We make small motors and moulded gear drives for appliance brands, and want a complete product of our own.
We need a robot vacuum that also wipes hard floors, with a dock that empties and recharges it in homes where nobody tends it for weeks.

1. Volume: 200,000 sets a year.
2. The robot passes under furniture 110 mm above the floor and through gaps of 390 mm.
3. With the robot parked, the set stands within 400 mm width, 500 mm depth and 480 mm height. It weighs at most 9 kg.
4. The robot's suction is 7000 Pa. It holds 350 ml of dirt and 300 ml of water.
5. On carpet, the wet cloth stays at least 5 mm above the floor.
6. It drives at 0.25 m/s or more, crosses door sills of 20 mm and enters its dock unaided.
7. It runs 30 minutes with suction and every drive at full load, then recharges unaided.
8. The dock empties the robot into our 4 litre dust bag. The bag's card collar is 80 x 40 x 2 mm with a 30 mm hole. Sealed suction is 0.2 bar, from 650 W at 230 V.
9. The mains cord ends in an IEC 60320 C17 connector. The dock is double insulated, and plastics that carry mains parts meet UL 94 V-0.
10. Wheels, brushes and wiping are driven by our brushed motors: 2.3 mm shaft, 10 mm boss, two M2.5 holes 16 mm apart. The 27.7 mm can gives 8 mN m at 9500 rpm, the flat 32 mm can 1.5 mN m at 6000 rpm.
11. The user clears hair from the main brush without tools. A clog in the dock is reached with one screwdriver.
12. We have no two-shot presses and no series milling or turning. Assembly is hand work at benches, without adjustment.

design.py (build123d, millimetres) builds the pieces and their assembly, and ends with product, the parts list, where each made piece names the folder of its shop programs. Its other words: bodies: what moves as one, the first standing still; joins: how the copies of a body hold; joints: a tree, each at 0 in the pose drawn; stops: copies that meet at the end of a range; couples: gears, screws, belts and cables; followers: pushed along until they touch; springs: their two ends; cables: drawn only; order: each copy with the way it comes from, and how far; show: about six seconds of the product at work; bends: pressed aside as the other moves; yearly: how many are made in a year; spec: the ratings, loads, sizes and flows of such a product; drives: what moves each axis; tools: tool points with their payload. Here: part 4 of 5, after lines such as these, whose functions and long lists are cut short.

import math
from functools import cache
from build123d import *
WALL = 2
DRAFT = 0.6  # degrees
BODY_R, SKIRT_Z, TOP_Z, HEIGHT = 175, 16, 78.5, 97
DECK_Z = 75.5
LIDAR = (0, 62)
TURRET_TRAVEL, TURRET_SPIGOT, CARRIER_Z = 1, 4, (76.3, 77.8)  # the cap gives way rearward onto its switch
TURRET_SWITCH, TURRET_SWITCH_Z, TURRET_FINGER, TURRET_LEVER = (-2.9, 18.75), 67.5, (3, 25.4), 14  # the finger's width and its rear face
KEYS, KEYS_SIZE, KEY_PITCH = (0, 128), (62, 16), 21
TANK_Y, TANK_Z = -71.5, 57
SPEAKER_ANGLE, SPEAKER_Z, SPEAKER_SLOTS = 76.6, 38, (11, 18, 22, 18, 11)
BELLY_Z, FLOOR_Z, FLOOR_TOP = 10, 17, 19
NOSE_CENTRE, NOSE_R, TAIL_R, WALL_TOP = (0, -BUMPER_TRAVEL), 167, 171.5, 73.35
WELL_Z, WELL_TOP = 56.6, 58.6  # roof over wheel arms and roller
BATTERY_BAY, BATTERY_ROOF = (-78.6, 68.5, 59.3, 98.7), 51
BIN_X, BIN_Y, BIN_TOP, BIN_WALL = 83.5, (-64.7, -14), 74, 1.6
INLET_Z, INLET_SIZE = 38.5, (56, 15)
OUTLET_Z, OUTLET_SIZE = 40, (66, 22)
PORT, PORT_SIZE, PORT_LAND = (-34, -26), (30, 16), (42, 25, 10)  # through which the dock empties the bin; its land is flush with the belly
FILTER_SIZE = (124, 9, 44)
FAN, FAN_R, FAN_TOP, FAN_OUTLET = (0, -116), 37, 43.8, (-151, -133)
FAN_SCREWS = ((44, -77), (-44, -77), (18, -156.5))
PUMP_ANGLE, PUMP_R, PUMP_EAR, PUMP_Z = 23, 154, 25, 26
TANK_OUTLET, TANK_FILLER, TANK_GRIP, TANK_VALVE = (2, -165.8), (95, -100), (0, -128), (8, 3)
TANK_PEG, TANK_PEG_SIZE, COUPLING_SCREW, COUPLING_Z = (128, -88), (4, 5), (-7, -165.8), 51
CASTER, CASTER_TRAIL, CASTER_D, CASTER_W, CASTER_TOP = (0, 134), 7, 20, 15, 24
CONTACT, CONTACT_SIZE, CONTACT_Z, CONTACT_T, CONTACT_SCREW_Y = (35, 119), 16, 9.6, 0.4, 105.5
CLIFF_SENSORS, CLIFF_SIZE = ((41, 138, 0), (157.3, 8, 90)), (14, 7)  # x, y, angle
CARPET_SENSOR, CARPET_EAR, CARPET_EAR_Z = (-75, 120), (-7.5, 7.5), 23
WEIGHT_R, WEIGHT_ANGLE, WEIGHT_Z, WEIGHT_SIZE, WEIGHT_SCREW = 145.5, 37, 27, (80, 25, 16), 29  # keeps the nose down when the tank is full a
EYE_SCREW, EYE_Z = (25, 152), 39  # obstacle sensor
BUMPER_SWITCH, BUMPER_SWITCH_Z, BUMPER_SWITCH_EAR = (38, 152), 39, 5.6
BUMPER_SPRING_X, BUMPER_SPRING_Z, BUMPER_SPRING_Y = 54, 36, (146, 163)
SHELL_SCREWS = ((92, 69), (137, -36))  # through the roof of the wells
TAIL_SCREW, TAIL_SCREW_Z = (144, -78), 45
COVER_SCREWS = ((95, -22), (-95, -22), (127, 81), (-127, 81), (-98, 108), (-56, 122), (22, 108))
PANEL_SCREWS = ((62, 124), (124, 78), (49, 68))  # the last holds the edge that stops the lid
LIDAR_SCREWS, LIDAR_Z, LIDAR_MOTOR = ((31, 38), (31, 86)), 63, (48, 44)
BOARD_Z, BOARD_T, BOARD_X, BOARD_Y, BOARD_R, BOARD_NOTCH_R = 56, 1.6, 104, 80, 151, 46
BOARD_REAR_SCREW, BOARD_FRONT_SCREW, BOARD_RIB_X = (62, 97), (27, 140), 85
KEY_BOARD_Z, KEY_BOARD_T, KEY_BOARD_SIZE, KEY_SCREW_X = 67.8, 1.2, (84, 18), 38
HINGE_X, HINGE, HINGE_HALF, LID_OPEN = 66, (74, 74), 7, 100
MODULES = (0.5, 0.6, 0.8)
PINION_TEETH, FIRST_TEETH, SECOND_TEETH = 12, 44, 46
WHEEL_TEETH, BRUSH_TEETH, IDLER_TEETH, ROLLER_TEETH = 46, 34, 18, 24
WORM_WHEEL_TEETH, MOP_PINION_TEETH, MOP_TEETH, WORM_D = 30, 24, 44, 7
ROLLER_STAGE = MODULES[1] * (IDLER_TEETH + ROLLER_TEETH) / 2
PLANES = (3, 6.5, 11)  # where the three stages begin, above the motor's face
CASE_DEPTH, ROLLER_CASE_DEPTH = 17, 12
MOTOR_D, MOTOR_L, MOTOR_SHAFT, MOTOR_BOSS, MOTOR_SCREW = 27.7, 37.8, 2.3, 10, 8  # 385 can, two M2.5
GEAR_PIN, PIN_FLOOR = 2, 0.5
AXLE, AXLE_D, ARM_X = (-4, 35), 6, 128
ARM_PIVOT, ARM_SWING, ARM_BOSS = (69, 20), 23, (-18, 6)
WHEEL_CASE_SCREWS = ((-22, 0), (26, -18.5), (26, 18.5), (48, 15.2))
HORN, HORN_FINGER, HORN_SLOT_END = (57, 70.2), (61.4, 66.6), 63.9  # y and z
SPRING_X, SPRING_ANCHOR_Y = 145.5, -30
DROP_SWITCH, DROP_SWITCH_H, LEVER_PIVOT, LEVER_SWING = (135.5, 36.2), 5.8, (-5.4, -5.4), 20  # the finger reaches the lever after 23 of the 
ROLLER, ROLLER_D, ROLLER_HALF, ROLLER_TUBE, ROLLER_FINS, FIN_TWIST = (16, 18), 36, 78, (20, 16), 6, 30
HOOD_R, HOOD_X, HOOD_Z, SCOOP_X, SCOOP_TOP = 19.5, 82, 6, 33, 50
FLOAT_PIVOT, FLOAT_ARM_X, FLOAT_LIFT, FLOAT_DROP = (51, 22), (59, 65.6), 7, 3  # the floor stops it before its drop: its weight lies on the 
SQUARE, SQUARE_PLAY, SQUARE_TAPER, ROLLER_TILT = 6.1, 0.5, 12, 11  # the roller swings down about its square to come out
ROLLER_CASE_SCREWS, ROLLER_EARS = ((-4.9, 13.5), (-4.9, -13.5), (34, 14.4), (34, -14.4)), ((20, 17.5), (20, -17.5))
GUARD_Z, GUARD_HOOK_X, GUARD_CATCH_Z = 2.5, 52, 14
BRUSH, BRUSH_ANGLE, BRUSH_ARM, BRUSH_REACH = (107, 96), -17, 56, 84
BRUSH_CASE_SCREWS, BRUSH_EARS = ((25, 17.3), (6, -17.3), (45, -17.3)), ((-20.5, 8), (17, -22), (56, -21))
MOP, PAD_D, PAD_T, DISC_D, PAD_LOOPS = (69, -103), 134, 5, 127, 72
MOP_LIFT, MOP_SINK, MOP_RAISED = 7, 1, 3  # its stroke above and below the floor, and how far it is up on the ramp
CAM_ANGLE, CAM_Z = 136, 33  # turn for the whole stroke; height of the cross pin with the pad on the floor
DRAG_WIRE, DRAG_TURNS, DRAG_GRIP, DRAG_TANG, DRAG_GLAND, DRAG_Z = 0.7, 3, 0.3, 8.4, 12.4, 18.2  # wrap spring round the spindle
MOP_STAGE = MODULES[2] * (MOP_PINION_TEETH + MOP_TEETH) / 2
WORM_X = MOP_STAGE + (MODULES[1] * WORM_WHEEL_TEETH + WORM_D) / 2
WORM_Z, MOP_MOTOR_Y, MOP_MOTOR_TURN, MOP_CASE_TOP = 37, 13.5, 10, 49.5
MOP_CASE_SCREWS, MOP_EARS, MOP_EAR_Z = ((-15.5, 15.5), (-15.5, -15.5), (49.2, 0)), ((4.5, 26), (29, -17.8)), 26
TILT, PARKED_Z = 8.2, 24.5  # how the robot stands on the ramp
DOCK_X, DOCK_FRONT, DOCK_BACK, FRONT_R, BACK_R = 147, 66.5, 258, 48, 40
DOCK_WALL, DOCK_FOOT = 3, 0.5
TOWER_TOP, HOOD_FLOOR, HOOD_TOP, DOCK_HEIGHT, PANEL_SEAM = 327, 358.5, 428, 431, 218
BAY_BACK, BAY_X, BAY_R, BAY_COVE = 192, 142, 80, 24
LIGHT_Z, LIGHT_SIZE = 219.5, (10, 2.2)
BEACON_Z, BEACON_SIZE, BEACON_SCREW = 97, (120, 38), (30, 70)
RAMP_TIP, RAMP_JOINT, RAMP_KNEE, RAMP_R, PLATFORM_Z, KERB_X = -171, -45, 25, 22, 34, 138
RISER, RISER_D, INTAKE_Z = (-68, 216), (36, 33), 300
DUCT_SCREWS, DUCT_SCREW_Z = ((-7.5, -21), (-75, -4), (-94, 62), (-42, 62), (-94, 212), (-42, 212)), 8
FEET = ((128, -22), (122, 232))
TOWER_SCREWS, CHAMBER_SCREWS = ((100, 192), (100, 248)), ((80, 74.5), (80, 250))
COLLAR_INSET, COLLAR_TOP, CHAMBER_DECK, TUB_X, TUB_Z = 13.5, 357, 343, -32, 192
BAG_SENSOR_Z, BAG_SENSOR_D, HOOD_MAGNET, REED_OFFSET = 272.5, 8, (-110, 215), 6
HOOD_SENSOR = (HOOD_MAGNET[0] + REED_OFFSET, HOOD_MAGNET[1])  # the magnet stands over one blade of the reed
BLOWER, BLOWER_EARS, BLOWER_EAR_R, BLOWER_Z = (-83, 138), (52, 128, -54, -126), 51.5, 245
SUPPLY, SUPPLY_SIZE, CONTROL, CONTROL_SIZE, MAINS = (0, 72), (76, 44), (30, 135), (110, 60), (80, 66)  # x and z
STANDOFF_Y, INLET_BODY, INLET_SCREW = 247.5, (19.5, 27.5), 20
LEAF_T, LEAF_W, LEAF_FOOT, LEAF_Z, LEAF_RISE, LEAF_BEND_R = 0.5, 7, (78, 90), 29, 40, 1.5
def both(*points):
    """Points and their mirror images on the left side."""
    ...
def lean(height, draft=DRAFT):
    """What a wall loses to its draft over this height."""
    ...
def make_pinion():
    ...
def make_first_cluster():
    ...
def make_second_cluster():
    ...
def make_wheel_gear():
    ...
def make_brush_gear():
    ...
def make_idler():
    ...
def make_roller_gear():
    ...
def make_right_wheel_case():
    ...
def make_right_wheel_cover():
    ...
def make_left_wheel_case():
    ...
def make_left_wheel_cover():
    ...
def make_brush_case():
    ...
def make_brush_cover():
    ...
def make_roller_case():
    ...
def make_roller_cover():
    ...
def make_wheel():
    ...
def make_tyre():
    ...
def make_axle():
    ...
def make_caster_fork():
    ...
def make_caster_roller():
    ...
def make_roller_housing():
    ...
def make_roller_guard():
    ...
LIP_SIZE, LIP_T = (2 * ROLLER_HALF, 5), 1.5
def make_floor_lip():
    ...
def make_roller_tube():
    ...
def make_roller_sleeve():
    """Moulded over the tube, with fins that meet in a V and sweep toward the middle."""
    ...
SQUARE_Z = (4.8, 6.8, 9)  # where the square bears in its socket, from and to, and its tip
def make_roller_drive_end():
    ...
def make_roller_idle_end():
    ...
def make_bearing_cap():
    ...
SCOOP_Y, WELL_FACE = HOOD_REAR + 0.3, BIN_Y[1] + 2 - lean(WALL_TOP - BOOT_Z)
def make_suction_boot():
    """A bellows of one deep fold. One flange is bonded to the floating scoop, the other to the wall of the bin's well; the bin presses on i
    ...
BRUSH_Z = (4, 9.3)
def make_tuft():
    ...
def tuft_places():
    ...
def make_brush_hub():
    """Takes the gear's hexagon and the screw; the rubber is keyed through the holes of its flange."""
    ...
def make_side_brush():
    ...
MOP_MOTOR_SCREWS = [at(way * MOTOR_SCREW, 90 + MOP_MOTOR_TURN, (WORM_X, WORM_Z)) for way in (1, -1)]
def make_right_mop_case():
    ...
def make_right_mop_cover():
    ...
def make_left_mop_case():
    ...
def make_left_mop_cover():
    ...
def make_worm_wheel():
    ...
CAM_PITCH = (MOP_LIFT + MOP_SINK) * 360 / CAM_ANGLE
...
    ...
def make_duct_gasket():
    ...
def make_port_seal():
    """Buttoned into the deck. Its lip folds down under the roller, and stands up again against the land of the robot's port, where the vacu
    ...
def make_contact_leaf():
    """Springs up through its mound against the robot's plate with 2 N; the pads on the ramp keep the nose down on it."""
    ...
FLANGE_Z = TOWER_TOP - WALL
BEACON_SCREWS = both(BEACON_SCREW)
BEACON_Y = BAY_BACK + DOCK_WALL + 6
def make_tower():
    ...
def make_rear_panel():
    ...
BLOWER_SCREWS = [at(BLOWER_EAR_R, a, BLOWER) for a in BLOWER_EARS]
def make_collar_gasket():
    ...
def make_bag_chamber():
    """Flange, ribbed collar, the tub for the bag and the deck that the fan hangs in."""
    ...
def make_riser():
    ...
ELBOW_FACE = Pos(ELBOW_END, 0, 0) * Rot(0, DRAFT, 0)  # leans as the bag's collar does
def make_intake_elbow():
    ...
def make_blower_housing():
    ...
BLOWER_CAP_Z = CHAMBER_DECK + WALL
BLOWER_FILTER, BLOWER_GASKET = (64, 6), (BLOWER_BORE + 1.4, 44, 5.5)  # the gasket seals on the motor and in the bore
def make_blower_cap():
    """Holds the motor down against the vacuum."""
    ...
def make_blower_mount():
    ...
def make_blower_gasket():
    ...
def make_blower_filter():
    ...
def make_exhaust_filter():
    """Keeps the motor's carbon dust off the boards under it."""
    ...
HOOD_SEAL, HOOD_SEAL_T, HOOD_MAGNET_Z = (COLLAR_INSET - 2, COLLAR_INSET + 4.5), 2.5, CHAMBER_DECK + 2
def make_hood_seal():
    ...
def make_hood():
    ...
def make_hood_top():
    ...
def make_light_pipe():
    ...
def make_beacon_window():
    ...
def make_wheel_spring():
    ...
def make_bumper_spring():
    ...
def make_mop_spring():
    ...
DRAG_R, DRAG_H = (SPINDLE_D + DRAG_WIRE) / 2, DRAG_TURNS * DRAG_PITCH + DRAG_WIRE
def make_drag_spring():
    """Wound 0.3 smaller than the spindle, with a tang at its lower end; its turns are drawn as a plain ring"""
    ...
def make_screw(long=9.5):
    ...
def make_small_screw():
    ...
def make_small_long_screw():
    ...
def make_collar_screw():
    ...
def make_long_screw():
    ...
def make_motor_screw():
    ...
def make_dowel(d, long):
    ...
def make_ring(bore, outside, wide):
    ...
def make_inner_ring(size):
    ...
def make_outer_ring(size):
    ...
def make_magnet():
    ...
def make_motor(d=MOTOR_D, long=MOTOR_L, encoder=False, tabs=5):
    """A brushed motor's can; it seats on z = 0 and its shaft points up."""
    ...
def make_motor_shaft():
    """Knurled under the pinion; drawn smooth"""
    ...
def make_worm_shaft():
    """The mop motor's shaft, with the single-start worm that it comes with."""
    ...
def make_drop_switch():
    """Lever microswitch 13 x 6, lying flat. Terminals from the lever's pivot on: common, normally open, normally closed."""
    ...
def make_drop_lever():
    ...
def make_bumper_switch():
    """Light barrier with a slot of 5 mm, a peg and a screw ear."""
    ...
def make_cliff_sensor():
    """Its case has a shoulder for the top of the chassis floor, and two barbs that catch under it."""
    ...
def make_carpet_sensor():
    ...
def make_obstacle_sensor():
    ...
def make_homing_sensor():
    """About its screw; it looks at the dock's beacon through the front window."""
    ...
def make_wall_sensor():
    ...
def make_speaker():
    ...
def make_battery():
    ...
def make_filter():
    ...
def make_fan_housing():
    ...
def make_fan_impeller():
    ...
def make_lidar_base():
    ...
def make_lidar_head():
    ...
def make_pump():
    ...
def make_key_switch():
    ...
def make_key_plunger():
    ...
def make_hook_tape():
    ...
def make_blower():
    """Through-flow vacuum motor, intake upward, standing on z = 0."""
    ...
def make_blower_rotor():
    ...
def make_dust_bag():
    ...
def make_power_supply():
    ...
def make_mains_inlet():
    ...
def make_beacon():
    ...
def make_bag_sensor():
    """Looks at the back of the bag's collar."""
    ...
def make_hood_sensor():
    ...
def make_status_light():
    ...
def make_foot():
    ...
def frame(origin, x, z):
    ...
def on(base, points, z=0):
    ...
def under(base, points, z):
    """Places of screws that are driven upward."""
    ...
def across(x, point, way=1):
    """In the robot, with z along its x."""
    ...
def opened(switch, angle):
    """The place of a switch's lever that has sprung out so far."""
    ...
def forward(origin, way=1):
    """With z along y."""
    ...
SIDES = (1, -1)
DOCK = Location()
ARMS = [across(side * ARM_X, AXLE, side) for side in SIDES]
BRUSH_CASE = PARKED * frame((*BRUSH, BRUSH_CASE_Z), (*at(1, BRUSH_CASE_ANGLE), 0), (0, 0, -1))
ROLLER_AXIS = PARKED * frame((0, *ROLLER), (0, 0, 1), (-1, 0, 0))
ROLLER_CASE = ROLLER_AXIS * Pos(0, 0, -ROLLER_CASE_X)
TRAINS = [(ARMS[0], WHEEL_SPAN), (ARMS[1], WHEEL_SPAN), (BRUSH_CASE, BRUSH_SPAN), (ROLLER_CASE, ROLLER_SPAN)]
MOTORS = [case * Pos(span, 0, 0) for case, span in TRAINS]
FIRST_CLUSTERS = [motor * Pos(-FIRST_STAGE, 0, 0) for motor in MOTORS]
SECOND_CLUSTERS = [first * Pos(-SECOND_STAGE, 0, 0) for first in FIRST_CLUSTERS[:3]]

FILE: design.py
IDLER = ROLLER_CASE * Pos(ROLLER_STAGE, 0, 0)
SIDE_BRUSH = PARKED * Pos(*BRUSH) * Rot(0, 0, BRUSH_ANGLE)
MOPS = on(PARKED, both(MOP))
WORM_WHEELS = [mop * Pos(side * MOP_STAGE, 0, 0) for mop, side in zip(MOPS, SIDES)]
MOP_MOTORS = [mop * frame((side * WORM_X, MOP_MOTOR_Y, WORM_Z), (side, 0, 0), (0, -1, 0)) for mop, side in zip(MOPS, SIDES)]
SPINDLES = [mop * Pos(0, 0, MOP_RAISED) * Rot(0, 0, side * CAM_TURNED) for mop, side in zip(MOPS, SIDES)]
DROP_SWITCHES = [place * Rot(0, 0, 180) for place in on(PARKED, both(DROP_SWITCH), WELL_TOP)]
TURRET_SWITCH_PLACE = PARKED * Pos(*TURRET_SWITCH, TURRET_SWITCH_Z) * Rot(0, 0, 180)
DRAG_SPRINGS = [MOPS[0] * Pos(0, 0, DRAG_Z + DRAG_H) * Rot(180, 0, 0), MOPS[1] * Pos(0, 0, DRAG_Z) * Rot(0, 0, 180)]  # turned over for the other hand
SWIVEL = PARKED * Pos(*CASTER)
CASTER_AXLE = across(0, (CASTER[1] - CASTER_TRAIL, CASTER_D / 2))

PUMP = PARKED * Pos(*tail(PUMP_R, PUMP_ANGLE)) * Rot(0, 0, PUMP_ANGLE)
SPEAKER = PARKED * Pos(*tail(SPEAKER_R, SPEAKER_ANGLE), SPEAKER_Z) * Rot(0, 0, SPEAKER_ANGLE) * Rot(90 - DRAFT, 0, 0)
FILTER = PARKED * Pos(0, FILTER_Y, FLOOR_TOP + BIN_WALL) * Rot(DRAFT, 0, 0)  # leans as the bin's wall does
BIN_GASKET_Z = OUTLET_Z + 1.5
BIN_SEAT = PARKED * Pos(0, BIN_Y[0] - 2.3 + lean(WALL_TOP - BIN_GASKET_Z), BIN_GASKET_Z) * Rot(DRAFT - 90, 0, 0)
KEY_BOARD = PARKED * Pos(*KEYS, KEY_BOARD_Z)
SUPPLY_PLACE, CONTROL_PLACE, MAINS_PLACE = (forward((x, STANDOFF_Y, z), -1) for x, z in (SUPPLY, CONTROL, MAINS))
BEACON = forward((0, BEACON_Y, BEACON_Z))
BAG_SENSOR = Pos(TUB_X - 2.2 + lean(FLANGE_Z - BAG_SENSOR_Z), RISER[1], BAG_SENSOR_Z) * Rot(0, 90 - DRAFT, 0)
LIGHT = forward((0, DOCK_FRONT, LIGHT_Z))
MOTOR_SCREWS = [(0, MOTOR_SCREW), (0, -MOTOR_SCREW)]
BRUSH_MOTOR_SIZE = (32, 19.5)  # 500 can
MOP_WALL = MOP_MOTOR_Y - 11.3

if __name__ == "__main__":
    assembly = Compound(children=[
        # dock
        DOCK * make_dock_base(),  # Dock base-1
        DOCK * make_ramp_extension(),  # Ramp extension-1
        DOCK * make_duct_cover(),  # Duct cover-1
        Pos(0, 0, DUCT_FLOOR) * make_duct_gasket(),  # Duct gasket-1
        *[place * make_screw() for place in under(DOCK, DUCT_SCREWS, DUCT_SCREW_Z - WALL)],  # Duct screw
        PARKED * Pos(*PORT) * make_port_seal(),  # Port seal-1
        *[place * make_foot() for place in on(DOCK, both(*FEET), 3)],  # Foot
        *[Pos(side * CONTACT[0], 0, 0) * make_contact_leaf() for side in SIDES],  # Contact leaf
        *[place * make_small_screw() for place in under(DOCK, LEAF_SCREWS, LEAF_Z - LEAF_T)],  # Leaf screw
        DOCK * make_tower(),  # Tower-1
        DOCK * make_rear_panel(),  # Rear panel-1
        *[place * make_screw() for place in under(DOCK, both(*TOWER_SCREWS), PLATFORM_Z - DOCK_WALL)],  # Tower screw
        LIGHT * make_light_pipe(),  # Light pipe-1
        LIGHT * Pos(0, 0, DOCK_WALL + 1.5) * make_status_light(),  # Status light-1
        forward((0, BAY_BACK, BEACON_Z)) * make_beacon_window(),  # Beacon window-1
        BEACON * make_beacon(),  # Beacon-1
        *[place * make_small_screw() for place in on(BEACON, [(x, BEACON_Z - z) for x, z in BEACON_SCREWS], BOARD_T)],  # Beacon screw
        SUPPLY_PLACE * make_power_supply(),  # Power supply-1
        CONTROL_PLACE * make_dock_board(),  # Dock board-1
        MAINS_PLACE * make_mains_inlet(),  # Mains inlet-1
        *[place * make_screw() for place in on(SUPPLY_PLACE, corners(SUPPLY_SIZE), BOARD_T) + on(CONTROL_PLACE, corners(CONTROL_SIZE), BOARD_T) + on(MAINS_PLACE, [(0, INLET_SCREW), (0, -INLET_SCREW)], 2)],  # Rear panel screw
        Pos(*RISER) * make_riser(),  # Riser-1
        Pos(*RISER, INTAKE_Z) * make_intake_elbow(),  # Intake elbow-1
        DOCK * make_bag_chamber(),  # Bag chamber-1
        *[place * make_screw() for place in on(DOCK, both(*CHAMBER_SCREWS), TOWER_TOP)],  # Chamber screw
        Pos(*BLOWER) * make_blower_housing(),  # Blower housing-1
        Pos(*BLOWER, BLOWER_Z) * make_blower_mount(),  # Blower mount-1
        Pos(*BLOWER, BLOWER_Z - 4) * make_exhaust_filter(),  # Exhaust filter-1
        Pos(*BLOWER, BLOWER_Z) * make_blower(),  # Blower-1
        Pos(*BLOWER, BLOWER_Z) * make_blower_rotor(),  # Blower rotor-1
        Pos(*BLOWER, BLOWER_CAP_Z - BLOWER_GASKET[2]) * make_blower_gasket(),  # Blower gasket-1
        Pos(*BLOWER) * make_blower_cap(),  # Blower cap-1
        *[place * make_screw(13) for place in on(DOCK, BLOWER_SCREWS, BLOWER_CAP_Z + DOCK_WALL)],  # Blower screw
        Pos(*BLOWER, BLOWER_CAP_Z + WALL) * make_blower_filter(),  # Blower filter-1
        Pos(*RISER, INTAKE_Z) * ELBOW_FACE * Rot(0, 90, 0) * make_collar_gasket(),  # Collar gasket-1
        DOCK * make_dust_bag(),  # Dust bag-1
        BAG_SENSOR * make_bag_sensor(),  # Bag sensor-1
        Pos(*HOOD_SENSOR, CHAMBER_DECK - WALL - 4) * make_hood_sensor(),  # Hood sensor-1
        DOCK * make_hood(),  # Hood-1
        DOCK * make_hood_top(),  # Hood top-1
        Pos(*HOOD_MAGNET, HOOD_MAGNET_Z) * make_magnet(),  # Hood magnet-1
        Pos(0, 0, HOOD_FLOOR - HOOD_SEAL_T) * make_hood_seal(),  # Hood seal-1

        # robot: frame and skin
        PARKED * make_chassis(),  # Chassis-1
        PARKED * make_bottom_cover(),  # Bottom cover-1
        *[place * make_screw() for place in under(PARKED, COVER_SCREWS, FLOOR_Z - WALL)],  # Bottom screw
        PARKED * make_upper_shell(),  # Upper shell-1
        *[place * make_screw() for place in under(PARKED, both(*SHELL_SCREWS), WELL_Z) + under(PARKED, both(TAIL_SCREW), TAIL_SCREW_Z - WALL)],  # Shell screw
        PARKED * make_front_panel(),  # Front panel-1
        *[place * make_small_screw() for place in under(PARKED, both(*PANEL_SCREWS), PANEL_BOSS_Z - 1.5)],  # Panel screw
        PARKED * make_lid(),  # Lid-1
        *[PARKED * Pos(side * HINGE_X, 0, 0) * make_lid_hinge() for side in SIDES],  # Lid hinge
        PARKED * Pos(*LIDAR) * make_turret_cap(),  # Turret cap-1
        PARKED * Pos(*LIDAR) * make_turret_carrier(),  # Turret carrier-1
        *[place * make_small_long_screw() for place in under(PARKED, TURRET_SCREWS, CARRIER_Z[0])],  # Turret screw
        TURRET_SWITCH_PLACE * make_drop_switch(),  # Turret switch-1
        opened(TURRET_SWITCH_PLACE, TURRET_LEVER) * make_drop_lever(),  # Turret lever-1
        PARKED * Pos(*KEYS) * make_key_strip(),  # Key strip-1
        PARKED * make_bumper(),  # Bumper-1
        PARKED * make_bumper_rim(),  # Bumper rim-1
        *[place * make_small_screw() for place in under(PARKED, BUMPER_BOSSES, SKIRT_Z - WALL)],  # Rim screw
        PARKED * make_side_window(),  # Side window-1
        PARKED * make_front_window(),  # Front window-1
        *[PARKED * forward((side * BUMPER_SPRING_X, BUMPER_SPRING_Y[0], BUMPER_SPRING_Z)) * make_bumper_spring() for side in SIDES],  # Bumper spring

        # gear trains: right wheel, left wheel, side brush, roller
        *[motor * make_motor(encoder=True) for motor in MOTORS[:2]],  # Wheel motor
        *[motor * make_motor_shaft() for motor in MOTORS[:2]],  # Wheel motor shaft
        MOTORS[2] * make_motor(*BRUSH_MOTOR_SIZE, tabs=3),  # Brush motor-1
        MOTORS[2] * make_motor_shaft(),  # Brush motor shaft-1
        MOTORS[3] * make_motor(),  # Roller motor-1
        MOTORS[3] * make_motor_shaft(),  # Roller motor shaft-1
        *[place * make_motor_screw() for motor in MOTORS for place in on(motor, MOTOR_SCREWS, WALL)],  # Motor screw
        *[motor * make_pinion() for motor in MOTORS],  # Pinion
        *[place * make_first_cluster() for place in FIRST_CLUSTERS],  # First cluster
        *[place * make_second_cluster() for place in SECOND_CLUSTERS],  # Second cluster
        *[place * Pos(0, 0, PIN_FLOOR) * make_dowel(GEAR_PIN, 18) for pair in zip(FIRST_CLUSTERS, SECOND_CLUSTERS) for place in pair],  # Gear pin

        # wheels
        ARMS[0] * make_right_wheel_case(),  # Right wheel case-1
        ARMS[1] * make_left_wheel_case(),  # Left wheel case-1
        ARMS[0] * make_right_wheel_cover(),  # Right wheel cover-1
        ARMS[1] * make_left_wheel_cover(),  # Left wheel cover-1
        *[place * make_small_screw() for arm, side in zip(ARMS, SIDES) for place in on(arm, [(x, side * y) for x, y in WHEEL_CASE_SCREWS], CASE_DEPTH + WALL)],  # Wheel case screw
        *[arm * make_wheel_gear() for arm in ARMS],  # Wheel gear
        *[arm * Pos(0, 0, -3) * make_inner_ring("686") for arm in ARMS],  # Axle bearing inner
        *[arm * Pos(0, 0, -3) * make_outer_ring("686") for arm in ARMS],  # Axle bearing outer
        *[place * make_inner_ring("MR105") for place in (*[arm * Pos(0, 0, 16.5) for arm in ARMS], ROLLER_CASE * Pos(0, 0, 11.5))],  # Cover bearing inner
        *[place * make_outer_ring("MR105") for place in (*[arm * Pos(0, 0, 16.5) for arm in ARMS], ROLLER_CASE * Pos(0, 0, 11.5))],  # Cover bearing outer
        *[arm * make_axle() for arm in ARMS],  # Axle
        *[arm * make_wheel() for arm in ARMS],  # Wheel
        *[arm * make_tyre() for arm in ARMS],  # Tyre
        *[across(side * (ARM_X + ARM_BOSS[0] - 3), ARM_PIVOT, side) * make_dowel(4, 30) for side in SIDES],  # Arm rod
        *[PARKED * forward((side * SPRING_X, SPRING_ANCHOR_Y, HORN[1])) * make_wheel_spring() for side in SIDES],  # Wheel spring
        *[place * make_drop_switch() for place in DROP_SWITCHES],  # Drop switch
        *[opened(place, LEVER_SWING) * make_drop_lever() for place in DROP_SWITCHES],  # Drop lever
        *[under(PARKED, [(x, y)], z)[0] * make_collar_screw() for x, y, z in PIVOT_SCREWS],  # Pivot screw
        SWIVEL * make_caster_fork(),  # Caster fork-1
        CASTER_AXLE * make_caster_roller(),  # Caster roller-1
        CASTER_AXLE * Pos(0, 0, -10) * make_dowel(3, 20),  # Caster pin-1
        SWIVEL * Pos(0, 0, 36.3) * make_ring(3.2, 9, 0.8),  # Caster washer-1
        SWIVEL * Pos(0, 0, 37.1) * make_screw(),  # Caster screw-1

        # side brush
        BRUSH_CASE * make_brush_case(),  # Brush case-1
        BRUSH_CASE * make_brush_cover(),  # Brush cover-1
        BRUSH_CASE * make_brush_gear(),  # Brush gear-1
        *[BRUSH_CASE * Pos(0, 0, z) * make_ring(6, 10, 4) for z in (16.5, WALL)],  # Brush bush
        *[place * make_small_screw() for place in on(BRUSH_CASE, BRUSH_CASE_SCREWS, CASE_DEPTH + WALL)],  # Brush case screw
        *[place * make_screw() for place in under(BRUSH_CASE, BRUSH_EARS, 0)],  # Brush drive screw
        SIDE_BRUSH * make_side_brush(),  # Side brush-1
        SIDE_BRUSH * make_brush_hub(),  # Brush hub-1
        *[SIDE_BRUSH * place * make_tuft() for place in tuft_places()],  # Tuft
        under(SIDE_BRUSH, [(0, 0)], BRUSH_Z[0])[0] * make_small_screw(),  # Brush screw-1

        # roller
        PARKED * make_roller_housing(),  # Roller housing-1
        PARKED * make_roller_guard(),  # Roller guard-1
        PARKED * Pos(0, ROLLER[0] - 16.5, GUARD_Z - LIP_T) * make_floor_lip(),  # Floor lip-1
        PARKED * forward((0, SCOOP_Y, INLET_Z), -1) * make_suction_boot(),  # Suction boot-1
        *[across(side * FLOAT_ARM_X[0], FLOAT_PIVOT, side) * make_dowel(3, 10) for side in SIDES],  # Float pin
        ROLLER_CASE * make_roller_case(),  # Roller case-1
        ROLLER_CASE * make_roller_cover(),  # Roller cover-1
        *[place * make_small_screw() for place in on(ROLLER_CASE, ROLLER_CASE_SCREWS, ROLLER_CASE_DEPTH + WALL)],  # Roller case screw
        *[place * make_small_screw() for place in on(ROLLER_CASE, ROLLER_EARS, WALL)],  # Roller drive screw
        FIRST_CLUSTERS[3] * Pos(0, 0, PIN_FLOOR) * make_dowel(GEAR_PIN, 14),  # Cluster pin-1
        IDLER * Pos(0, 0, PLANES[1] - 0.1) * make_dowel(GEAR_PIN, 10),  # Idler pin-1
        IDLER * make_idler(),  # Idler-1
        ROLLER_CASE * make_roller_gear(),  # Roller gear-1
        ROLLER_CASE * Pos(0, 0, -1.5) * make_inner_ring("6701"),  # Roller bearing inner-1
        ROLLER_CASE * Pos(0, 0, -1.5) * make_outer_ring("6701"),  # Roller bearing outer-1
        ROLLER_AXIS * make_roller_tube(),  # Roller tube-1
        ROLLER_AXIS * make_roller_sleeve(),  # Roller sleeve-1
        ROLLER_AXIS * Pos(0, 0, ROLLER_HALF) * make_roller_drive_end(),  # Roller drive end-1
        across(ROLLER_HALF, ROLLER) * make_roller_idle_end(),  # Roller idle end-1
        across(HOOD_X - 2, ROLLER) * make_bearing_cap(),  # Bearing cap-1

        # mops: right, left
        MOPS[0] * make_right_mop_case(),  # Right mop case-1
        MOPS[1] * make_left_mop_case(),  # Left mop case-1
        MOPS[0] * make_right_mop_cover(),  # Right mop cover-1
        MOPS[1] * make_left_mop_cover(),  # Left mop cover-1
        MOPS[0] * make_right_mop_gear(),  # Right mop gear-1
        MOPS[1] * make_left_mop_gear(),  # Left mop gear-1
        *[place * make_small_screw() for mop, side in zip(MOPS, SIDES) for place in on(mop, [(side * x, y) for x, y in MOP_CASE_SCREWS], MOP_CASE_TOP + 1.8)],  # Mop case screw
        *[place * make_screw() for place in on(PARKED, MOP_SCREWS, MOP_EAR_Z + WALL)],  # Mop drive screw
        *[motor * Rot(0, 0, side * MOP_MOTOR_TURN) * make_motor() for motor, side in zip(MOP_MOTORS, SIDES)],  # Mop motor
        *[motor * make_worm_shaft() for motor in MOP_MOTORS],  # Mop worm
        *[motor * Pos(x - WORM_X, side * (z - WORM_Z), MOP_WALL + lean(MOP_CASE_TOP - z)) * make_motor_screw() for motor, side in zip(MOP_MOTORS, SIDES) for x, z in MOP_MOTOR_SCREWS],  # Mop motor screw
        *[place * make_worm_wheel() for place in WORM_WHEELS],  # Worm wheel
        *[place * Pos(0, 0, FLOOR_TOP + 1.2) * make_dowel(3, 28) for place in WORM_WHEELS],  # Worm wheel pin
        *[place * make_drag_spring() for place in DRAG_SPRINGS],  # Drag spring
        *[mop * Pos(0, 0, 21.5) * make_inner_ring("6802") for mop in MOPS],  # Mop bearing inner
        *[mop * Pos(0, 0, 21.5) * make_outer_ring("6802") for mop in MOPS],  # Mop bearing outer
        *[mop * Pos(0, 0, 46.5) * make_inner_ring("688") for mop in MOPS],  # Cap bearing inner
        *[mop * Pos(0, 0, 46.5) * make_outer_ring("688") for mop in MOPS],  # Cap bearing outer
        *[mop * make_cam_cap() for mop in MOPS],  # Cam cap
        *[mop * Pos(0, 0, SPINDLE_Z[1] + MOP_RAISED) * make_mop_spring() for mop in MOPS],  # Mop spring
        *[spindle * make_mop_spindle() for spindle in SPINDLES],  # Mop spindle
        *[spindle * frame((-8, 0, CAM_Z), (0, 1, 0), (1, 0, 0)) * make_dowel(GEAR_PIN, 16) for spindle in SPINDLES],  # Cross pin
        *[spindle * Pos(0, 0, SOCKET_TOP) * make_magnet() for spindle in SPINDLES],  # Magnet
        *[spindle * make_mop_disc() for spindle in SPINDLES],  # Mop disc
        *[spindle * Pos(0, 0, SOCKET_TOP - 14) * make_dowel(3, 14) for spindle in SPINDLES],  # Disc pin
        *[spindle * Pos(0, 0, PAD_T - 0.2) * make_hook_tape() for spindle in SPINDLES],  # Hook tape
        *[spindle * make_mop_pad() for spindle in SPINDLES],  # Mop pad

        # air and water
        PARKED * make_bin(),  # Bin-1
        PARKED * make_bin_lid(),  # Bin lid-1
        PARKED * make_bin_handle(),  # Bin handle-1
        PARKED * Pos(*PORT, FLOOR_TOP) * make_bin_flap(),  # Bin flap-1
        FILTER * make_filter(),  # Filter-1
        FILTER * forward((0, 0, FILTER_SIZE[2] / 2), -1) * make_filter_gasket(),  # Filter gasket-1
        BIN_SEAT * make_bin_gasket(),  # Bin gasket-1
        PARKED * Pos(*FAN) * make_fan_housing(),  # Fan-1
        PARKED * Pos(*FAN) * make_fan_impeller(),  # Fan impeller-1
        PARKED * Pos(*FAN, FAN_TOP) * make_fan_gasket(),  # Fan gasket-1
        PARKED * make_fan_cover(),  # Fan cover-1
        *[place * make_small_screw() for place in on(PARKED, FAN_SCREWS, FAN_TOP + 2)],  # Fan screw
        PARKED * make_tank(),  # Tank-1
        PARKED * make_tank_floor(),  # Tank floor-1
        PARKED * Pos(*TANK_FILLER, DECK_Z) * make_tank_plug(),  # Tank plug-1
        PARKED * Pos(*TANK_OUTLET, TANK_Z - TANK_VALVE[1]) * make_ring(3.3, *TANK_VALVE),  # Tank valve-1
        PARKED * make_tank_coupling(),  # Tank coupling-1
        PARKED * Pos(*COUPLING_SCREW, COUPLING_Z + 1.6) * make_small_screw(),  # Coupling screw-1
        PUMP * make_pump(),  # Pump-1
        *[place * make_small_screw() for place in on(PARKED, PUMP_SCREWS, PUMP_Z + 1.6)],  # Pump screw

        # power, boards and sensors
        PARKED * Pos(0, sum(BATTERY_BAY[2:]) / 2, BELLY_Z + WALL + 0.8) * make_battery(),  # Battery-1
        PARKED * Pos(*WEIGHT, WEIGHT_Z) * Rot(0, 0, WEIGHT_ANGLE) * make_counterweight(),  # Counterweight-1
        *[place * make_long_screw() for place in on(PARKED, WEIGHT_SCREWS, WEIGHT_Z + WEIGHT_SIZE[2])],  # Weight screw
        *[place * make_charging_plate() for place in on(PARKED, both(CONTACT))],  # Charging plate
        *[place * make_small_screw() for place in under(PARKED, both((CONTACT[0], CONTACT_SCREW_Y)), FLOOR_Z - CONTACT_T)],  # Plate screw
        PARKED * Pos(0, 0, BOARD_Z) * make_main_board(),  # Main board-1
        PARKED * make_board_shield(),  # Board shield-1
        *[place * make_small_screw() for place in on(PARKED, both(BOARD_REAR_SCREW), BOARD_Z + BOARD_T)],  # Board screw
        *[place * make_screw() for place in on(PARKED, both(BOARD_FRONT_SCREW), BOARD_Z + BOARD_T + 1.4)],  # Shield screw
        KEY_BOARD * make_key_board(),  # Key board-1
        *[KEY_BOARD * Pos(KEY_PITCH * k, 0, KEY_BOARD_T) * make_key_switch() for k in (-1, 0, 1)],  # Key switch
        *[KEY_BOARD * Pos(KEY_PITCH * k, 0, KEY_BOARD_T) * make_key_plunger() for k in (-1, 0, 1)],  # Key plunger
        *[place * make_small_screw() for place in under(PARKED, KEY_SCREWS, KEY_BOARD_Z)],  # Key board screw
        PARKED * Pos(*LIDAR) * make_lidar_base(),  # Lidar base-1
        PARKED * Pos(*LIDAR) * make_lidar_head(),  # Lidar head-1
        *[place * make_small_screw() for place in on(PARKED, both(*LIDAR_SCREWS), LIDAR_Z + 1.8)],  # Lidar screw
        *[PARKED * Pos(x, y) * Rot(0, 0, angle) * make_cliff_sensor() for x, y, angle in both(*CLIFF_SENSORS)],  # Cliff sensor
        PARKED * Pos(*CARPET_SENSOR) * make_carpet_sensor(),  # Carpet sensor-1
        PARKED * make_obstacle_sensor(),  # Obstacle sensor-1
        *[place * make_homing_sensor() for place in on(PARKED, both(EYE_SCREW), EYE_Z + 1.6)],  # Homing sensor
        *[place * make_small_long_screw() for place in on(PARKED, both(EYE_SCREW), EYE_Z + 3.2)],  # Eye screw
        PARKED * make_wall_sensor(),  # Wall sensor-1
        *[place * make_small_screw() for place in on(PARKED, SENSOR_SCREWS, EYE_Z + 1.6) + on(PARKED, [CARPET_SCREW], CARPET_EAR_Z + 1.6)],  # Sensor screw
        *[place * make_bumper_switch() for place in on(PARKED, both(BUMPER_SWITCH), BUMPER_SWITCH_Z)],  # Bumper switch

        SPEAKER * make_speaker(),  # Speaker-1
    ])


# ---------------------------------------------------------------- pieces
WHITE, BLACK, GREY, NATURAL = "#f4f4f2 plastic", "black plastic", "#55575a plastic", "#ece9df plastic"
FROSTED, SMOKED, FOAM = "translucent white plastic", "#141418 plastic", "#2c2c2e foam"


def made(material, finish, *names, **more):
    return {name: {"folder": name.lower().replace(" ", "_"), "material": material, "finish": finish, **more} for name in names}


def bought(what, *names, **more):
    return {name: {"bought": what, **more} for name in names}


def motor_pieces(what, can, shaft, grams):
    threads = [{"male": False, "d": 2.5, "pitch": 0.45, "from": [x, y, 0], "to": [x, y, -6]} for x, y in MOTOR_SCREWS]
    return bought(what, can, material="steel", finish="zinc steel", grams=grams, threads=threads) | bought(what, shaft, material="steel", finish="steel")


def steel_pin(what, name):
    """Grooves and knurls bite into the plastic; the pin is drawn smooth"""
    return bought(what, name, material="steel", finish="steel")


def bearing_pieces(size, name):
    return bought(f"BEARING {size}", f"{name} inner", f"{name} outer")


PIECES = (
    made("ABS", WHITE, "Upper shell", "Front panel", "Lid", "Turret cap", "Key strip", "Bumper", "Bumper rim", "Duct cover", "Riser", "Intake elbow", "Hood top")
    | made("ABS V0", WHITE, "Dock base", "Tower", "Rear panel", "Bag chamber")
    | made("ABS V0", GREY, "Blower housing", "Blower cap")
    | made("ABS", BLACK, "Chassis", "Bottom cover", "Fan cover", "Turret carrier", "Tank coupling", "Roller housing", "Roller tube", "Right wheel case", "Left wheel case", "Right wheel cover", "Left wheel cover",
           "Brush case", "Brush cover", "Roller case", "Roller cover", "Right mop case", "Left mop case", "Right mop cover", "Left mop cover")
    | made("ABS", GREY, "Wheel", "Roller guard", "Roller drive end", "Mop disc")
    | made("ABS", FROSTED, "Tank", "Tank floor", "Bin", "Bin lid", "Bin handle")
    | made("PC", FROSTED, "Hood", "Ramp extension", "Board shield")
    | made("PC", WHITE, "Lid hinge")
    | made("PC", SMOKED, "Side window", "Front window", "Beacon window")
    | made("PC", "#8c8c8e plastic", "Light pipe")
    | made("acetal (POM)", NATURAL, "Pinion", "Second cluster", "Idler", "Right mop gear", "Left mop gear", "Cam cap", "Roller idle end")
    | made("acetal (POM)", BLACK, "Caster fork", "Mop spindle")
    | made("PA6", NATURAL, "First cluster", "Wheel gear", "Brush gear", "Roller gear", "Worm wheel", "Caster roller", "Bearing cap", "Brush hub")
    | made("TPE", "#2a2a2c rubber", "Tyre") | made("silicone V0", "#2a2a2c rubber", "Blower mount") | made("TPE", "#4c4c4e rubber", "Side brush")
    | made("TPE", "#3a3a3c rubber", "Roller sleeve")
    | made("rubber EPDM", "#3a3a3c rubber", "Suction boot", "Port seal", "Floor lip")
    | made("silicone", "#c8c8c8 rubber", "Tank plug", "Bin flap")
    | made("foam", FOAM, "Duct gasket", "Exhaust filter", "Fan gasket", "Bin gasket", "Filter gasket", "Collar gasket", "Blower filter", "Hood seal")
    | made("silicone foam V0", FOAM, "Blower gasket")
    | made("felt", "#c9c9c9 fabric", "Mop pad")
    | made("cold-heading steel C10C", "zinc steel", "Axle")
    | made("mild steel S235", "zinc steel", "Counterweight")
    | made("phosphor bronze", "nickel", "Charging plate")
    | made("phosphor bronze", "nickel", "Contact leaf", flexible=True)
    | made("spring steel", "steel", "Wheel spring", "Bumper spring")
    | made("stainless steel 304", "stainless steel", "Mop spring")
    | made("stainless steel 304", "stainless steel", "Drag spring", flexible=True)
    | made("FR4", "green", "Main board", "Key board", "Dock board")
    | bought("TAPPING 2.9x9.5", "Tower screw", "Duct screw", "Rear panel screw", "Chamber screw", "Bottom screw", "Shell screw", "Caster screw", "Brush drive screw", "Mop drive screw", "Shield screw")
    | bought("TAPPING 2.2x6.5", "Leaf screw", "Beacon screw", "Panel screw", "Rim screw", "Wheel case screw", "Brush case screw", "Brush screw", "Roller case screw", "Roller drive screw",
             "Mop case screw", "Fan screw", "Coupling screw", "Pump screw", "Plate screw", "Board screw", "Key board screw", "Lidar screw", "Sensor screw")
    | bought("TAPPING 2.2x9.5", "Turret screw", "Eye screw")
    | bought("tapping screw with collar DIN 968 ST2.9x9.5", "Pivot screw", material="steel", finish="zinc steel", threads=[{"male": True, "d": 2.9, "pitch": -1.1, "from": [0, 0, 0], "to": [0, 0, -9.5]}])
    | bought("TAPPING 2.9x13", "Blower screw") | bought("TAPPING 3.5x25", "Weight screw") | bought("ISO7045 M2.5x5", "Motor screw", "Mop motor screw")  # with a locking patch
    | {name: {"bought": f"ISO2338 {size}"} for name, size in (("Gear pin", "2x18"), ("Cluster pin", "2x14"), ("Idler pin", "2x10"), ("Worm wheel pin", "3x28"))}
    | steel_pin("centre-grooved pin ISO 8742 2x16", "Cross pin") | steel_pin("centre-grooved pin ISO 8742 4x30", "Arm rod")
    | steel_pin("grooved pin ISO 8740 3x14, zinc plated", "Disc pin")
    | steel_pin("pin 3x10, knurled at one end", "Float pin") | steel_pin("pin 3x20, knurled at one end", "Caster pin")
    | bearing_pieces("686", "Axle bearing") | bearing_pieces("688", "Cap bearing") | bearing_pieces("6802", "Mop bearing")
    | bought("ball bearing 6701 12x18x4", "Roller bearing inner", "Roller bearing outer", material="steel", finish="steel")
    | bought("ball bearing MR105 5x10x3", "Cover bearing inner", "Cover bearing outer", material="steel", finish="steel")
    | bought("sintered bronze bush 6x10x4", "Brush bush", material="bronze", finish="bronze")
    | bought("self-closing silicone slit valve 8 x 3", "Tank valve", material="silicone", finish="#c8c8c8 rubber", grams=0.2)
    | bought("large washer ISO 7093 M3", "Caster washer", material="steel", finish="zinc steel")
    | bought("MAGNET 5x3", "Magnet", "Hood magnet") | bought("FOOT 14x3", "Foot")
    | motor_pieces("DC motor 385 14.4 V 8 W with Hall encoder and knurled shaft", "Wheel motor", "Wheel motor shaft", 78)
    | motor_pieces("DC motor 385 14.4 V 8 W with knurled shaft", "Roller motor", "Roller motor shaft", 75)
    | motor_pieces("DC motor 385 14.4 V 8 W with worm m0.6", "Mop motor", "Mop worm", 78)
    | motor_pieces("DC motor 500 14.4 V 1 W with knurled shaft", "Brush motor", "Brush motor shaft", 45)
    | bought("brushless motor 14.4 V 40 W with fan and driver, 7000 Pa", "Fan", material="PBT", finish=BLACK, grams=150)
    | bought("brushless motor 14.4 V 40 W with fan and driver, 7000 Pa", "Fan impeller", material="PBT", finish=BLACK)
    | bought("vacuum motor 230 V 650 W with fan and thermal fuse, class II", "Blower", material="steel", finish="zinc steel", grams=780)
    | bought("vacuum motor 230 V 650 W with fan and thermal fuse, class II", "Blower rotor", material="aluminium", finish="aluminium")
    | bought("lidar module 5 V 2 W with motor and belt", "Lidar base", material="ABS", finish=BLACK, grams=105)
    | bought("lidar module 5 V 2 W with motor and belt", "Lidar head", material="ABS", finish=BLACK, grams=60)
    | bought("lithium-ion battery pack 14.4 V 5200 mAh with protection, fuse and thermistor", "Battery", material="PVC", finish="#2f62b0 plastic", grams=400)
    | bought("peristaltic water pump 5 V 1 W, two outlets", "Pump", material="POM", finish=NATURAL, grams=32)
    | bought("pleated EPA filter 124 x 44 x 9", "Filter", material="paper", finish="#f2f0e8 paper", grams=14)
    | bought("nonwoven dust bag 4 L with card collar", "Dust bag", material="fabric", finish="#eeeeec fabric", grams=35)
    | bought("nylon bristle tuft", "Tuft", material="nylon", finish="#8e8e90 plastic", grams=0.3, flexible=True)
    | bought("self-adhesive hook tape ring 120 x 94", "Hook tape", material="fabric", finish="#55575a fabric", grams=2)
    | bought("infrared cliff sensor 3.3 V", "Cliff sensor", material="PC", finish=SMOKED, grams=2)
    | bought("ultrasonic carpet sensor 3.3 V", "Carpet sensor", material="ABS", finish=BLACK, grams=4)
    | bought("structured-light obstacle sensor 3.3 V", "Obstacle sensor", material="ABS", finish=BLACK, grams=9)
    | bought("infrared dock receiver 3.3 V, 38 kHz", "Homing sensor", material="PC", finish=SMOKED, grams=1)
    | bought("reflective infrared sensor 5 V", "Bag sensor", material="PC", finish=SMOKED, grams=1)
    | bought("self-adhesive reed sensor 23 x 7, 30 V 0.1 A", "Hood sensor", material="ABS", finish=BLACK, grams=1)
    | bought("infrared wall sensor 3.3 V", "Wall sensor", material="ABS", finish=BLACK, grams=3)
    | bought("slotted light barrier sensor 3.3 V", "Bumper switch", material="PC", finish=BLACK, grams=1)
    | bought("lever microswitch 13 x 6, 30 V 0.1 A", "Drop switch", "Turret switch", material="PBT", finish=BLACK, grams=1)
    | bought("lever microswitch 13 x 6, 30 V 0.1 A", "Drop lever", "Turret lever", material="steel", finish="steel")
    | bought("tact switch 6 x 6 x 4.3", "Key switch", "Key plunger", material="PA6", finish=BLACK, grams=0.1)
    | bought("speaker 28 mm 8 ohm 2 W", "Speaker", material="steel", finish=BLACK, grams=7)
    | bought("open-frame power supply 230 V to 20 V 2 A with fuse, class II", "Power supply", material="FR4", finish="#2c6b3c plastic", grams=75)
    | bought("mains inlet IEC 60320 C18, 250 V 10 A", "Mains inlet", material="PA6", finish=BLACK, grams=11)
    | bought("infrared beacon module 5 V", "Beacon", material="FR4", finish="#2c6b3c plastic", grams=6)
    | bought("LED module 5 V 0.1 W", "Status light", material="FR4", finish=WHITE, grams=1)
)


# ---------------------------------------------------------------- order of assembly
def no(name, *numbers):
    """Names of copies."""
    return [f"{name}-{k}" for k in numbers or (1,)]


def first(name, count):
    return no(name, *range(1, count + 1))


def one(*names, k=1):
    return [f"{name}-{k}" for name in names]


def point(place, *local):
    return [round(v, 3) for v in (place * Pos(*local)).position]


def way(place, *local):
    return [round(v, 5) for v in (place * Pos(*(local or (0, 0, 1)))).position - place.position]


def put(copies, side=None, travel=60):
    return {"put": copies, **({"from": side, "travel": travel} if side else {})}


def group(name, steps, side, travel=90):
    """Built aside, then put in as one."""
    return [{"group": name, "steps": steps}, put([f"@{name}"], side, travel)]


def members(steps):
    return [c for step in steps for c in (members(step["steps"]) if "steps" in step else step["put"]) if c[0] != "@"]


UP, DOWN, AHEAD, ASTERN, RIGHT, LEFT = (way(PARKED, *v) for v in ((0, 0, 1), (0, 0, -1), (0, 1, 0), (0, -1, 0), (1, 0, 0), (-1, 0, 0)))
ABOVE, BELOW, BEHIND, BEFORE = [0, 0, 1], [0, 0, -1], [0, 1, 0], [0, -1, 0]
HANDS = ("Right", "Left")


def rings(name, k=1):
    return one(f"{name} inner", f"{name} outer", k=k)


def motor_steps(k, motor, pins):
    """Pins, motor, pinion and first cluster of gear train k."""
    case = TRAINS[k - 1][0]
    return [put(pins, way(case)), put(motor, way(case, 0, 0, -1)), put(no("Motor screw", 2 * k - 1, 2 * k), way(case)), put(no("Pinion", k), way(case)), put(no("First cluster", k), way(case))]


def wheel_steps(k):
    hand, out, inward = HANDS[k - 1], way(ARMS[k - 1]), way(ARMS[k - 1], 0, 0, -1)
    return [
        put(no(f"{hand} wheel case")), put(rings("Axle bearing", k), out), put(no("Arm rod", k), out),
        *motor_steps(k, one("Wheel motor", "Wheel motor shaft", k=k), no("Gear pin", 2 * k - 1, 2 * k)),
        put(no("Second cluster", k), out), put(no("Wheel gear", k), out),
        *group(f"{hand} gear cover", [put(no(f"{hand} wheel cover")), put(rings("Cover bearing", k), inward)], out),
        put(no("Wheel case screw", *range(4 * k - 3, 4 * k + 1)), out),
        *group(f"{hand} wheel", [put(no("Wheel", k)), put(no("Tyre", k), inward), put(no("Axle", k), inward)], inward),
    ]


def mop_steps(k):
    hand = HANDS[k - 1]
    spindle = [put(no("Mop spindle", k)), put(no("Magnet", k), DOWN), put(no("Cross pin", k), way(SPINDLES[k - 1], 1, 0, 0))]
    return [
        put(no(f"{hand} mop case")), put(no("Drag spring", k), UP), put(rings("Mop bearing", k), UP), put(no("Worm wheel pin", k), UP),
        put(no(f"{hand} mop gear"), UP), *group(f"{hand} spindle", spindle, UP), put(no("Mop spring", k), UP), put(no("Cam cap", k), UP),
        put(no("Worm wheel", k), UP), put(one("Mop motor", "Mop worm", k=k), AHEAD, 24) | {"lead": math.pi * MODULES[1], "at": point(MOP_MOTORS[k - 1], 0, 0, 0)},
        put(no("Mop motor screw", 2 * k - 1, 2 * k), ASTERN),
        *group(f"{hand} mop lid", [put(no(f"{hand} mop cover")), put(rings("Cap bearing", k), DOWN)], UP),
        put(no("Mop case screw", *range(3 * k - 2, 3 * k + 1)), UP),
    ]


def disc_steps(k):
    return [put(no("Mop disc", k)), put(no("Disc pin", k), UP), put(no("Hook tape", k), DOWN), put(no("Mop pad", k), DOWN)]


BRUSH_DRIVE = [
    put(no("Brush case")), put(no("Brush bush", 2), DOWN), *motor_steps(3, one("Brush motor", "Brush motor shaft"), no("Gear pin", 5, 6)), put(no("Second cluster", 3), DOWN), put(no("Brush gear"), DOWN),
    *group("brush gear cover", [put(no("Brush cover")), put(no("Brush bush"), UP)], DOWN), put(first("Brush case screw", 3), DOWN),
]
ROLLER_DRIVE = [
    put(no("Roller case")), put(rings("Roller bearing"), LEFT), *motor_steps(4, one("Roller motor", "Roller motor shaft"), no("Cluster pin")), put(no("Roller gear"), LEFT),
    *group("roller gear cover", [put(no("Roller cover")), put(rings("Cover bearing", 3), RIGHT), put(no("Idler pin"), RIGHT), put(no("Idler"), RIGHT)], LEFT),
    put(first("Roller case screw", 4), LEFT),
]
ROLLER_BODY = [put(no("Roller tube")), put(no("Roller sleeve"), RIGHT, 170), put(no("Roller drive end"), LEFT), put(no("Roller idle end"), RIGHT)]
ROLLER_UNIT = [put(no("Roller housing")), put(no("Float pin", 1), RIGHT), put(no("Float pin", 2), LEFT), *group("roller drive", ROLLER_DRIVE, LEFT), put(first("Roller drive screw", 2), LEFT)]
SWUNG_IN = {"turn": {"at": point(ROLLER_AXIS, 0, 0, ROLLER_HALF + sum(SQUARE_Z[:2]) / 2), "axis": AHEAD, "angle": ROLLER_TILT},
            "path": [way(PARKED * Rot(0, ROLLER_TILT, 0), 7, 0, 0), way(PARKED, 0, 0, -60)]}
ROLLER_AND_GUARD = [
    {"group": "roller", "steps": [*ROLLER_BODY, put(no("Bearing cap"), RIGHT)]}, put(["@roller"]) | SWUNG_IN, *group("guard", [put(no("Roller guard")), put(no("Floor lip"), DOWN)], DOWN),
]
TANK = [put(no("Tank floor")), put(no("Tank valve"), DOWN), put(no("Tank"), UP), put(no("Tank plug"), UP)]
TURRET = [put(no("Turret cap"), UP), put(no("Turret carrier"), DOWN), put(first("Turret screw", 3), DOWN)]
LID = [put(no("Lid")), put(first("Lid hinge", 2), DOWN)]
SHELL = [
    put(no("Upper shell")), *group("tank", TANK, UP),
    *group("keys", [put(no("Key board")), *[put(one("Key switch", "Key plunger", k=k), UP) for k in (1, 2, 3)]], DOWN), put(first("Key board screw", 2), DOWN), put(no("Key strip"), UP),
    *group("lid", LID, UP), put(no("Front panel"), UP), put(first("Panel screw", 6), DOWN), *TURRET,
]
BUMPER = [put(no("Bumper")), put(no("Front window"), ASTERN), put(no("Side window"), LEFT)]
BIN = [put(no("Bin")), put(no("Bin flap"), DOWN), *group("filter", [put(no("Filter")), put(no("Filter gasket"), ASTERN)], UP),
       *group("bin lid", [put(no("Bin lid")), put(no("Bin handle"), UP)], UP)]
BRUSH_HEAD = [put(no("Side brush")), put(no("Brush hub"), UP), *[put(no("Tuft", k + 1), way(SIDE_BRUSH * place, 1, 0, 0)) for k, place in enumerate(tuft_places())]]
ROBOT = [
    put(no("Chassis")),
    put(one("Fan", "Fan impeller"), UP), put(no("Fan gasket"), UP), put(no("Fan cover"), UP), put(first("Fan screw", 3), UP), put(no("Bin gasket"), UP),
    *group("right mop drive", mop_steps(1), UP), *group("left mop drive", mop_steps(2), UP), put(first("Mop drive screw", 4), UP),
    put(no("Pump"), UP), put(first("Pump screw", 2), UP), put(no("Tank coupling"), UP), put(no("Coupling screw"), UP), put(no("Speaker"), UP),
    put(first("Cliff sensor", 4) + no("Carpet sensor"), UP), put(one("Obstacle sensor", "Wall sensor"), UP), put(first("Bumper switch", 2), UP), put(first("Sensor screw", 4), UP),
    put(first("Homing sensor", 2), UP), put(first("Eye screw", 2), UP),
    put(no("Counterweight"), UP), put(first("Weight screw", 2), UP),
    *group("caster", [put(no("Caster fork")), put(no("Caster roller"), DOWN), put(no("Caster pin"), RIGHT)], DOWN), put(no("Caster washer"), UP), put(no("Caster screw"), UP),
    *group("brush drive", BRUSH_DRIVE, UP), put(first("Brush drive screw", 3), UP),
    *group("right wheel module", wheel_steps(1), DOWN), *group("left wheel module", wheel_steps(2), DOWN), *group("roller unit", ROLLER_UNIT, DOWN),
    put(first("Pivot screw", 6), DOWN), put(no("Suction boot")) | {"path": [way(PARKED, 0, -15, 0), way(PARKED, 0, 0, 70)]}, put(one("Turret switch", "Turret lever"), UP),
    put(first("Wheel spring", 2), UP), *[put(one("Drop switch", "Drop lever", k=k), UP) for k in (1, 2)], put(first("Charging plate", 2), DOWN), put(first("Plate screw", 2), DOWN),
    put(no("Main board"), UP), put(first("Board screw", 2), UP), put(no("Board shield"), UP), put(first("Shield screw", 2), UP),
    put(one("Lidar base", "Lidar head"), UP), put(first("Lidar screw", 4), UP), *group("bin", BIN, UP),
    *group("upper shell", SHELL, UP), put(first("Shell screw", 6), DOWN),
    put(first("Bumper spring", 2), AHEAD), *group("bumper", BUMPER, AHEAD, 200), put(no("Bumper rim"), DOWN), put(first("Rim screw", 6), DOWN),
    put(no("Battery"), DOWN), put(no("Bottom cover"), DOWN), put(first("Bottom screw", 7), DOWN), *ROLLER_AND_GUARD,
    *group("side brush", BRUSH_HEAD, DOWN), put(no("Brush screw"), DOWN), *group("right mop", disc_steps(1), DOWN), *group("left mop", disc_steps(2), DOWN),
]
HOOD = [put(no("Hood")), put(no("Hood top"), ABOVE), put(no("Hood seal"), BELOW), put(no("Hood magnet"), BELOW)]
DOCK_STEPS = [
    *group("base", [put(no("Dock base")), put(no("Port seal"), UP), *group("duct cover", [put(no("Duct cover")), put(no("Duct gasket"), ABOVE)], BELOW), put(first("Duct screw", 6), BELOW),
                    put(first("Contact leaf", 2), BELOW), put(first("Leaf screw", 2), BELOW), put(first("Foot", 4), BELOW)], None),
    *group("tower", [put(no("Tower")), put(no("Light pipe"), BEHIND), put(no("Status light"), BEHIND), put(no("Beacon window"), BEHIND), put(no("Beacon"), BEHIND),
                     put(first("Beacon screw", 2), BEHIND)], ABOVE),
    put(no("Tower screw", 1, 2), BELOW),
    *group("chamber", [put(no("Bag chamber")), put(no("Bag sensor"), way(BAG_SENSOR, 0, 0, -1), 20), put(no("Hood sensor"), BELOW),
                       *group("riser", [put(no("Riser")), put(no("Intake elbow"), ABOVE), put(no("Collar gasket"), [1, 0, 0])], [-1, 0, 0], 120)], ABOVE, 330),
    put(no("Chamber screw", 1, 2), ABOVE),
    *group("blower", [put(no("Blower housing")), put(no("Exhaust filter"), ABOVE, 120), put(no("Blower mount"), ABOVE, 120), put(one("Blower", "Blower rotor"), ABOVE, 120),
                      *group("blower cap", [put(no("Blower cap")), put(no("Blower gasket"), BELOW), put(no("Blower filter"), ABOVE)], ABOVE)], ABOVE, 130),
    put(first("Blower screw", 4), ABOVE),
    # All leads are plugged in while the rear panel stands beside the open tower.
    *group("rear panel", [put(no("Rear panel")), put(one("Power supply", "Dock board", "Mains inlet"), BEFORE), put(first("Rear panel screw", 10), BEFORE)], BEHIND),
    put(no("Tower screw", 3, 4), BELOW), put(no("Chamber screw", 3, 4), ABOVE),
    put(no("Dust bag"), ABOVE, 180), *group("hood", HOOD, ABOVE), put(no("Ramp extension"), BELOW),
]

# ---------------------------------------------------------------- bodies, joints and gearing
BODIES, JOINTS, COUPLES = {}, [], []


def hinge(name, parent, place, copies, **more):
    BODIES[name] = copies
    JOINTS.append({"name": name, "type": "hinge", "on": parent, "moves": name, "at": point(place, 0, 0, 0), "axis": way(place), **more})


def geared(name, parent, place, copies, drive, driver, ratio):
    hinge(name, parent, place, copies)
    COUPLES.append({"follows": name, "drive": drive, "ratio": round(ratio, 8), "between": [copies[0], driver]})


def train(k, name, parent, drive, driver, teeth, shaft):
    """From the gear that the first cluster drives back to the motor."""
    geared(f"{name} first cluster", parent, FIRST_CLUSTERS[k - 1], no("First cluster", k), drive, driver, -teeth / PINION_TEETH)
    geared(f"{name} motor", parent, MOTORS[k - 1], no("Pinion", k) + shaft, f"{name} first cluster", f"First cluster-{k}", -FIRST_TEETH / PINION_TEETH)


def long_train(k, name, parent, output, teeth, shaft):
    geared(f"{name} second cluster", parent, SECOND_CLUSTERS[k - 1], no("Second cluster", k), name, output, -teeth / PINION_TEETH)
    train(k, name, parent, f"{name} second cluster", f"Second cluster-{k}", SECOND_TEETH, shaft)


def carrier(name, parent, place, steps, **more):
    """A hinged body that takes all of a module but what turns in it."""
    hinge(name, parent, place, members(steps), **more)


UNDOCKED = {"travel.slide": -380}
# No joint ties the robot to its dock: it rolls off the ramp on its own wheels and steers with them
JOINTS.append({"name": "travel", "type": "turn-slide", "on": "dock", "moves": "robot", "at": [0, RAMP_TIP, 0], "axis": BEHIND, "about": [1, 0, 0],
               "range": {"slide": [UNDOCKED["travel.slide"], 0], "turn": [-TILT, 0]}, "after": UNDOCKED, "loose": True})
BODIES["robot"] = members(ROBOT)
for k, side in enumerate(SIDES, 1):
    hand = HANDS[k - 1].lower()
    carrier(f"{hand} arm", "robot", across(side * ARM_X, ARM_PIVOT), wheel_steps(k), range=[0, ARM_SWING], lifted=True)
    hinge(f"{hand} wheel", f"{hand} arm", ARMS[k - 1], one("Wheel gear", "Axle", "Wheel", "Tyre", "Axle bearing inner", "Cover bearing inner", k=k))
    hinge(f"{hand} drop lever", "robot", DROP_SWITCHES[k - 1] * Pos(*LEVER_PIVOT), no("Drop lever", k), range=[0, LEVER_SWING])
    long_train(k, f"{hand} wheel", f"{hand} arm", f"Wheel gear-{k}", WHEEL_TEETH, no("Wheel motor shaft", k))
    hinge(f"{hand} mop motor", "robot", MOP_MOTORS[k - 1], no("Mop worm", k))
    geared(f"{hand} worm wheel", "robot", WORM_WHEELS[k - 1], no("Worm wheel", k), f"{hand} mop motor", f"Mop worm-{k}", side / WORM_WHEEL_TEETH)
    geared(f"{hand} mop", "robot", MOPS[k - 1], no(f"{HANDS[k - 1]} mop gear") + one("Cam cap", "Mop spring", "Mop bearing inner", "Cap bearing inner", k=k),
           f"{hand} worm wheel", f"Worm wheel-{k}", -MOP_PINION_TEETH / MOP_TEETH)
    # The floor stops the pad MOP_SINK before the end of its stroke, so the whole stroke shows only with the robot lifted.
    hinge(f"{hand} lift", f"{hand} mop", MOPS[k - 1], one("Mop spindle", "Magnet", "Cross pin", k=k) + members(disc_steps(k)), type="screw", pitch=side * CAM_PITCH,
          range=sorted(round(side * angle, 1) for angle in (-CAM_TURNED, CAM_ANGLE - CAM_TURNED)), after=UNDOCKED, lifted=True, holds_by=one("Drag spring", "Mop spindle", k=k))
hinge("side brush", "robot", BRUSH_CASE, one("Brush gear", "Brush screw") + members(BRUSH_HEAD))
long_train(3, "side brush", "robot", "Brush gear-1", BRUSH_TEETH, no("Brush motor shaft"))
# The roller's unit lies on the floor by its own weight, and drops to its stop only with the robot lifted.
carrier("float", "robot", across(0, FLOAT_PIVOT), ROLLER_UNIT + ROLLER_AND_GUARD, range=[-FLOAT_LIFT, FLOAT_DROP], after=UNDOCKED, lifted=True, holds_by="load")
hinge("roller", "float", ROLLER_AXIS, one("Roller gear", "Roller bearing inner") + no("Cover bearing inner", 3) + members(ROLLER_BODY))
geared("idler", "float", IDLER, no("Idler"), "roller", "Roller gear-1", -ROLLER_TEETH / IDLER_TEETH)
train(4, "roller", "float", "idler", "Idler-1", IDLER_TEETH, no("Roller motor shaft"))
hinge("swivel", "robot", SWIVEL, one("Caster fork", "Caster pin", "Caster washer", "Caster screw"), holds_by="load")
hinge("caster", "swivel", CASTER_AXLE, no("Caster roller"))
hinge("lidar", "robot", PARKED * Pos(*LIDAR), no("Lidar head"))
hinge("fan", "robot", PARKED * Pos(*FAN), no("Fan impeller"))
hinge("lid", "robot", across(0, HINGE, -1), members(LID), range=[0, LID_OPEN], after=UNDOCKED, holds_by="hand")
hinge("bin", "robot", PARKED * Pos(0, sum(BIN_Y) / 2, FLOOR_TOP), members(BIN), type="slide", range=[0, 60], after=UNDOCKED | {"lid": LID_OPEN}, comes_out=True, holds_by="hand")
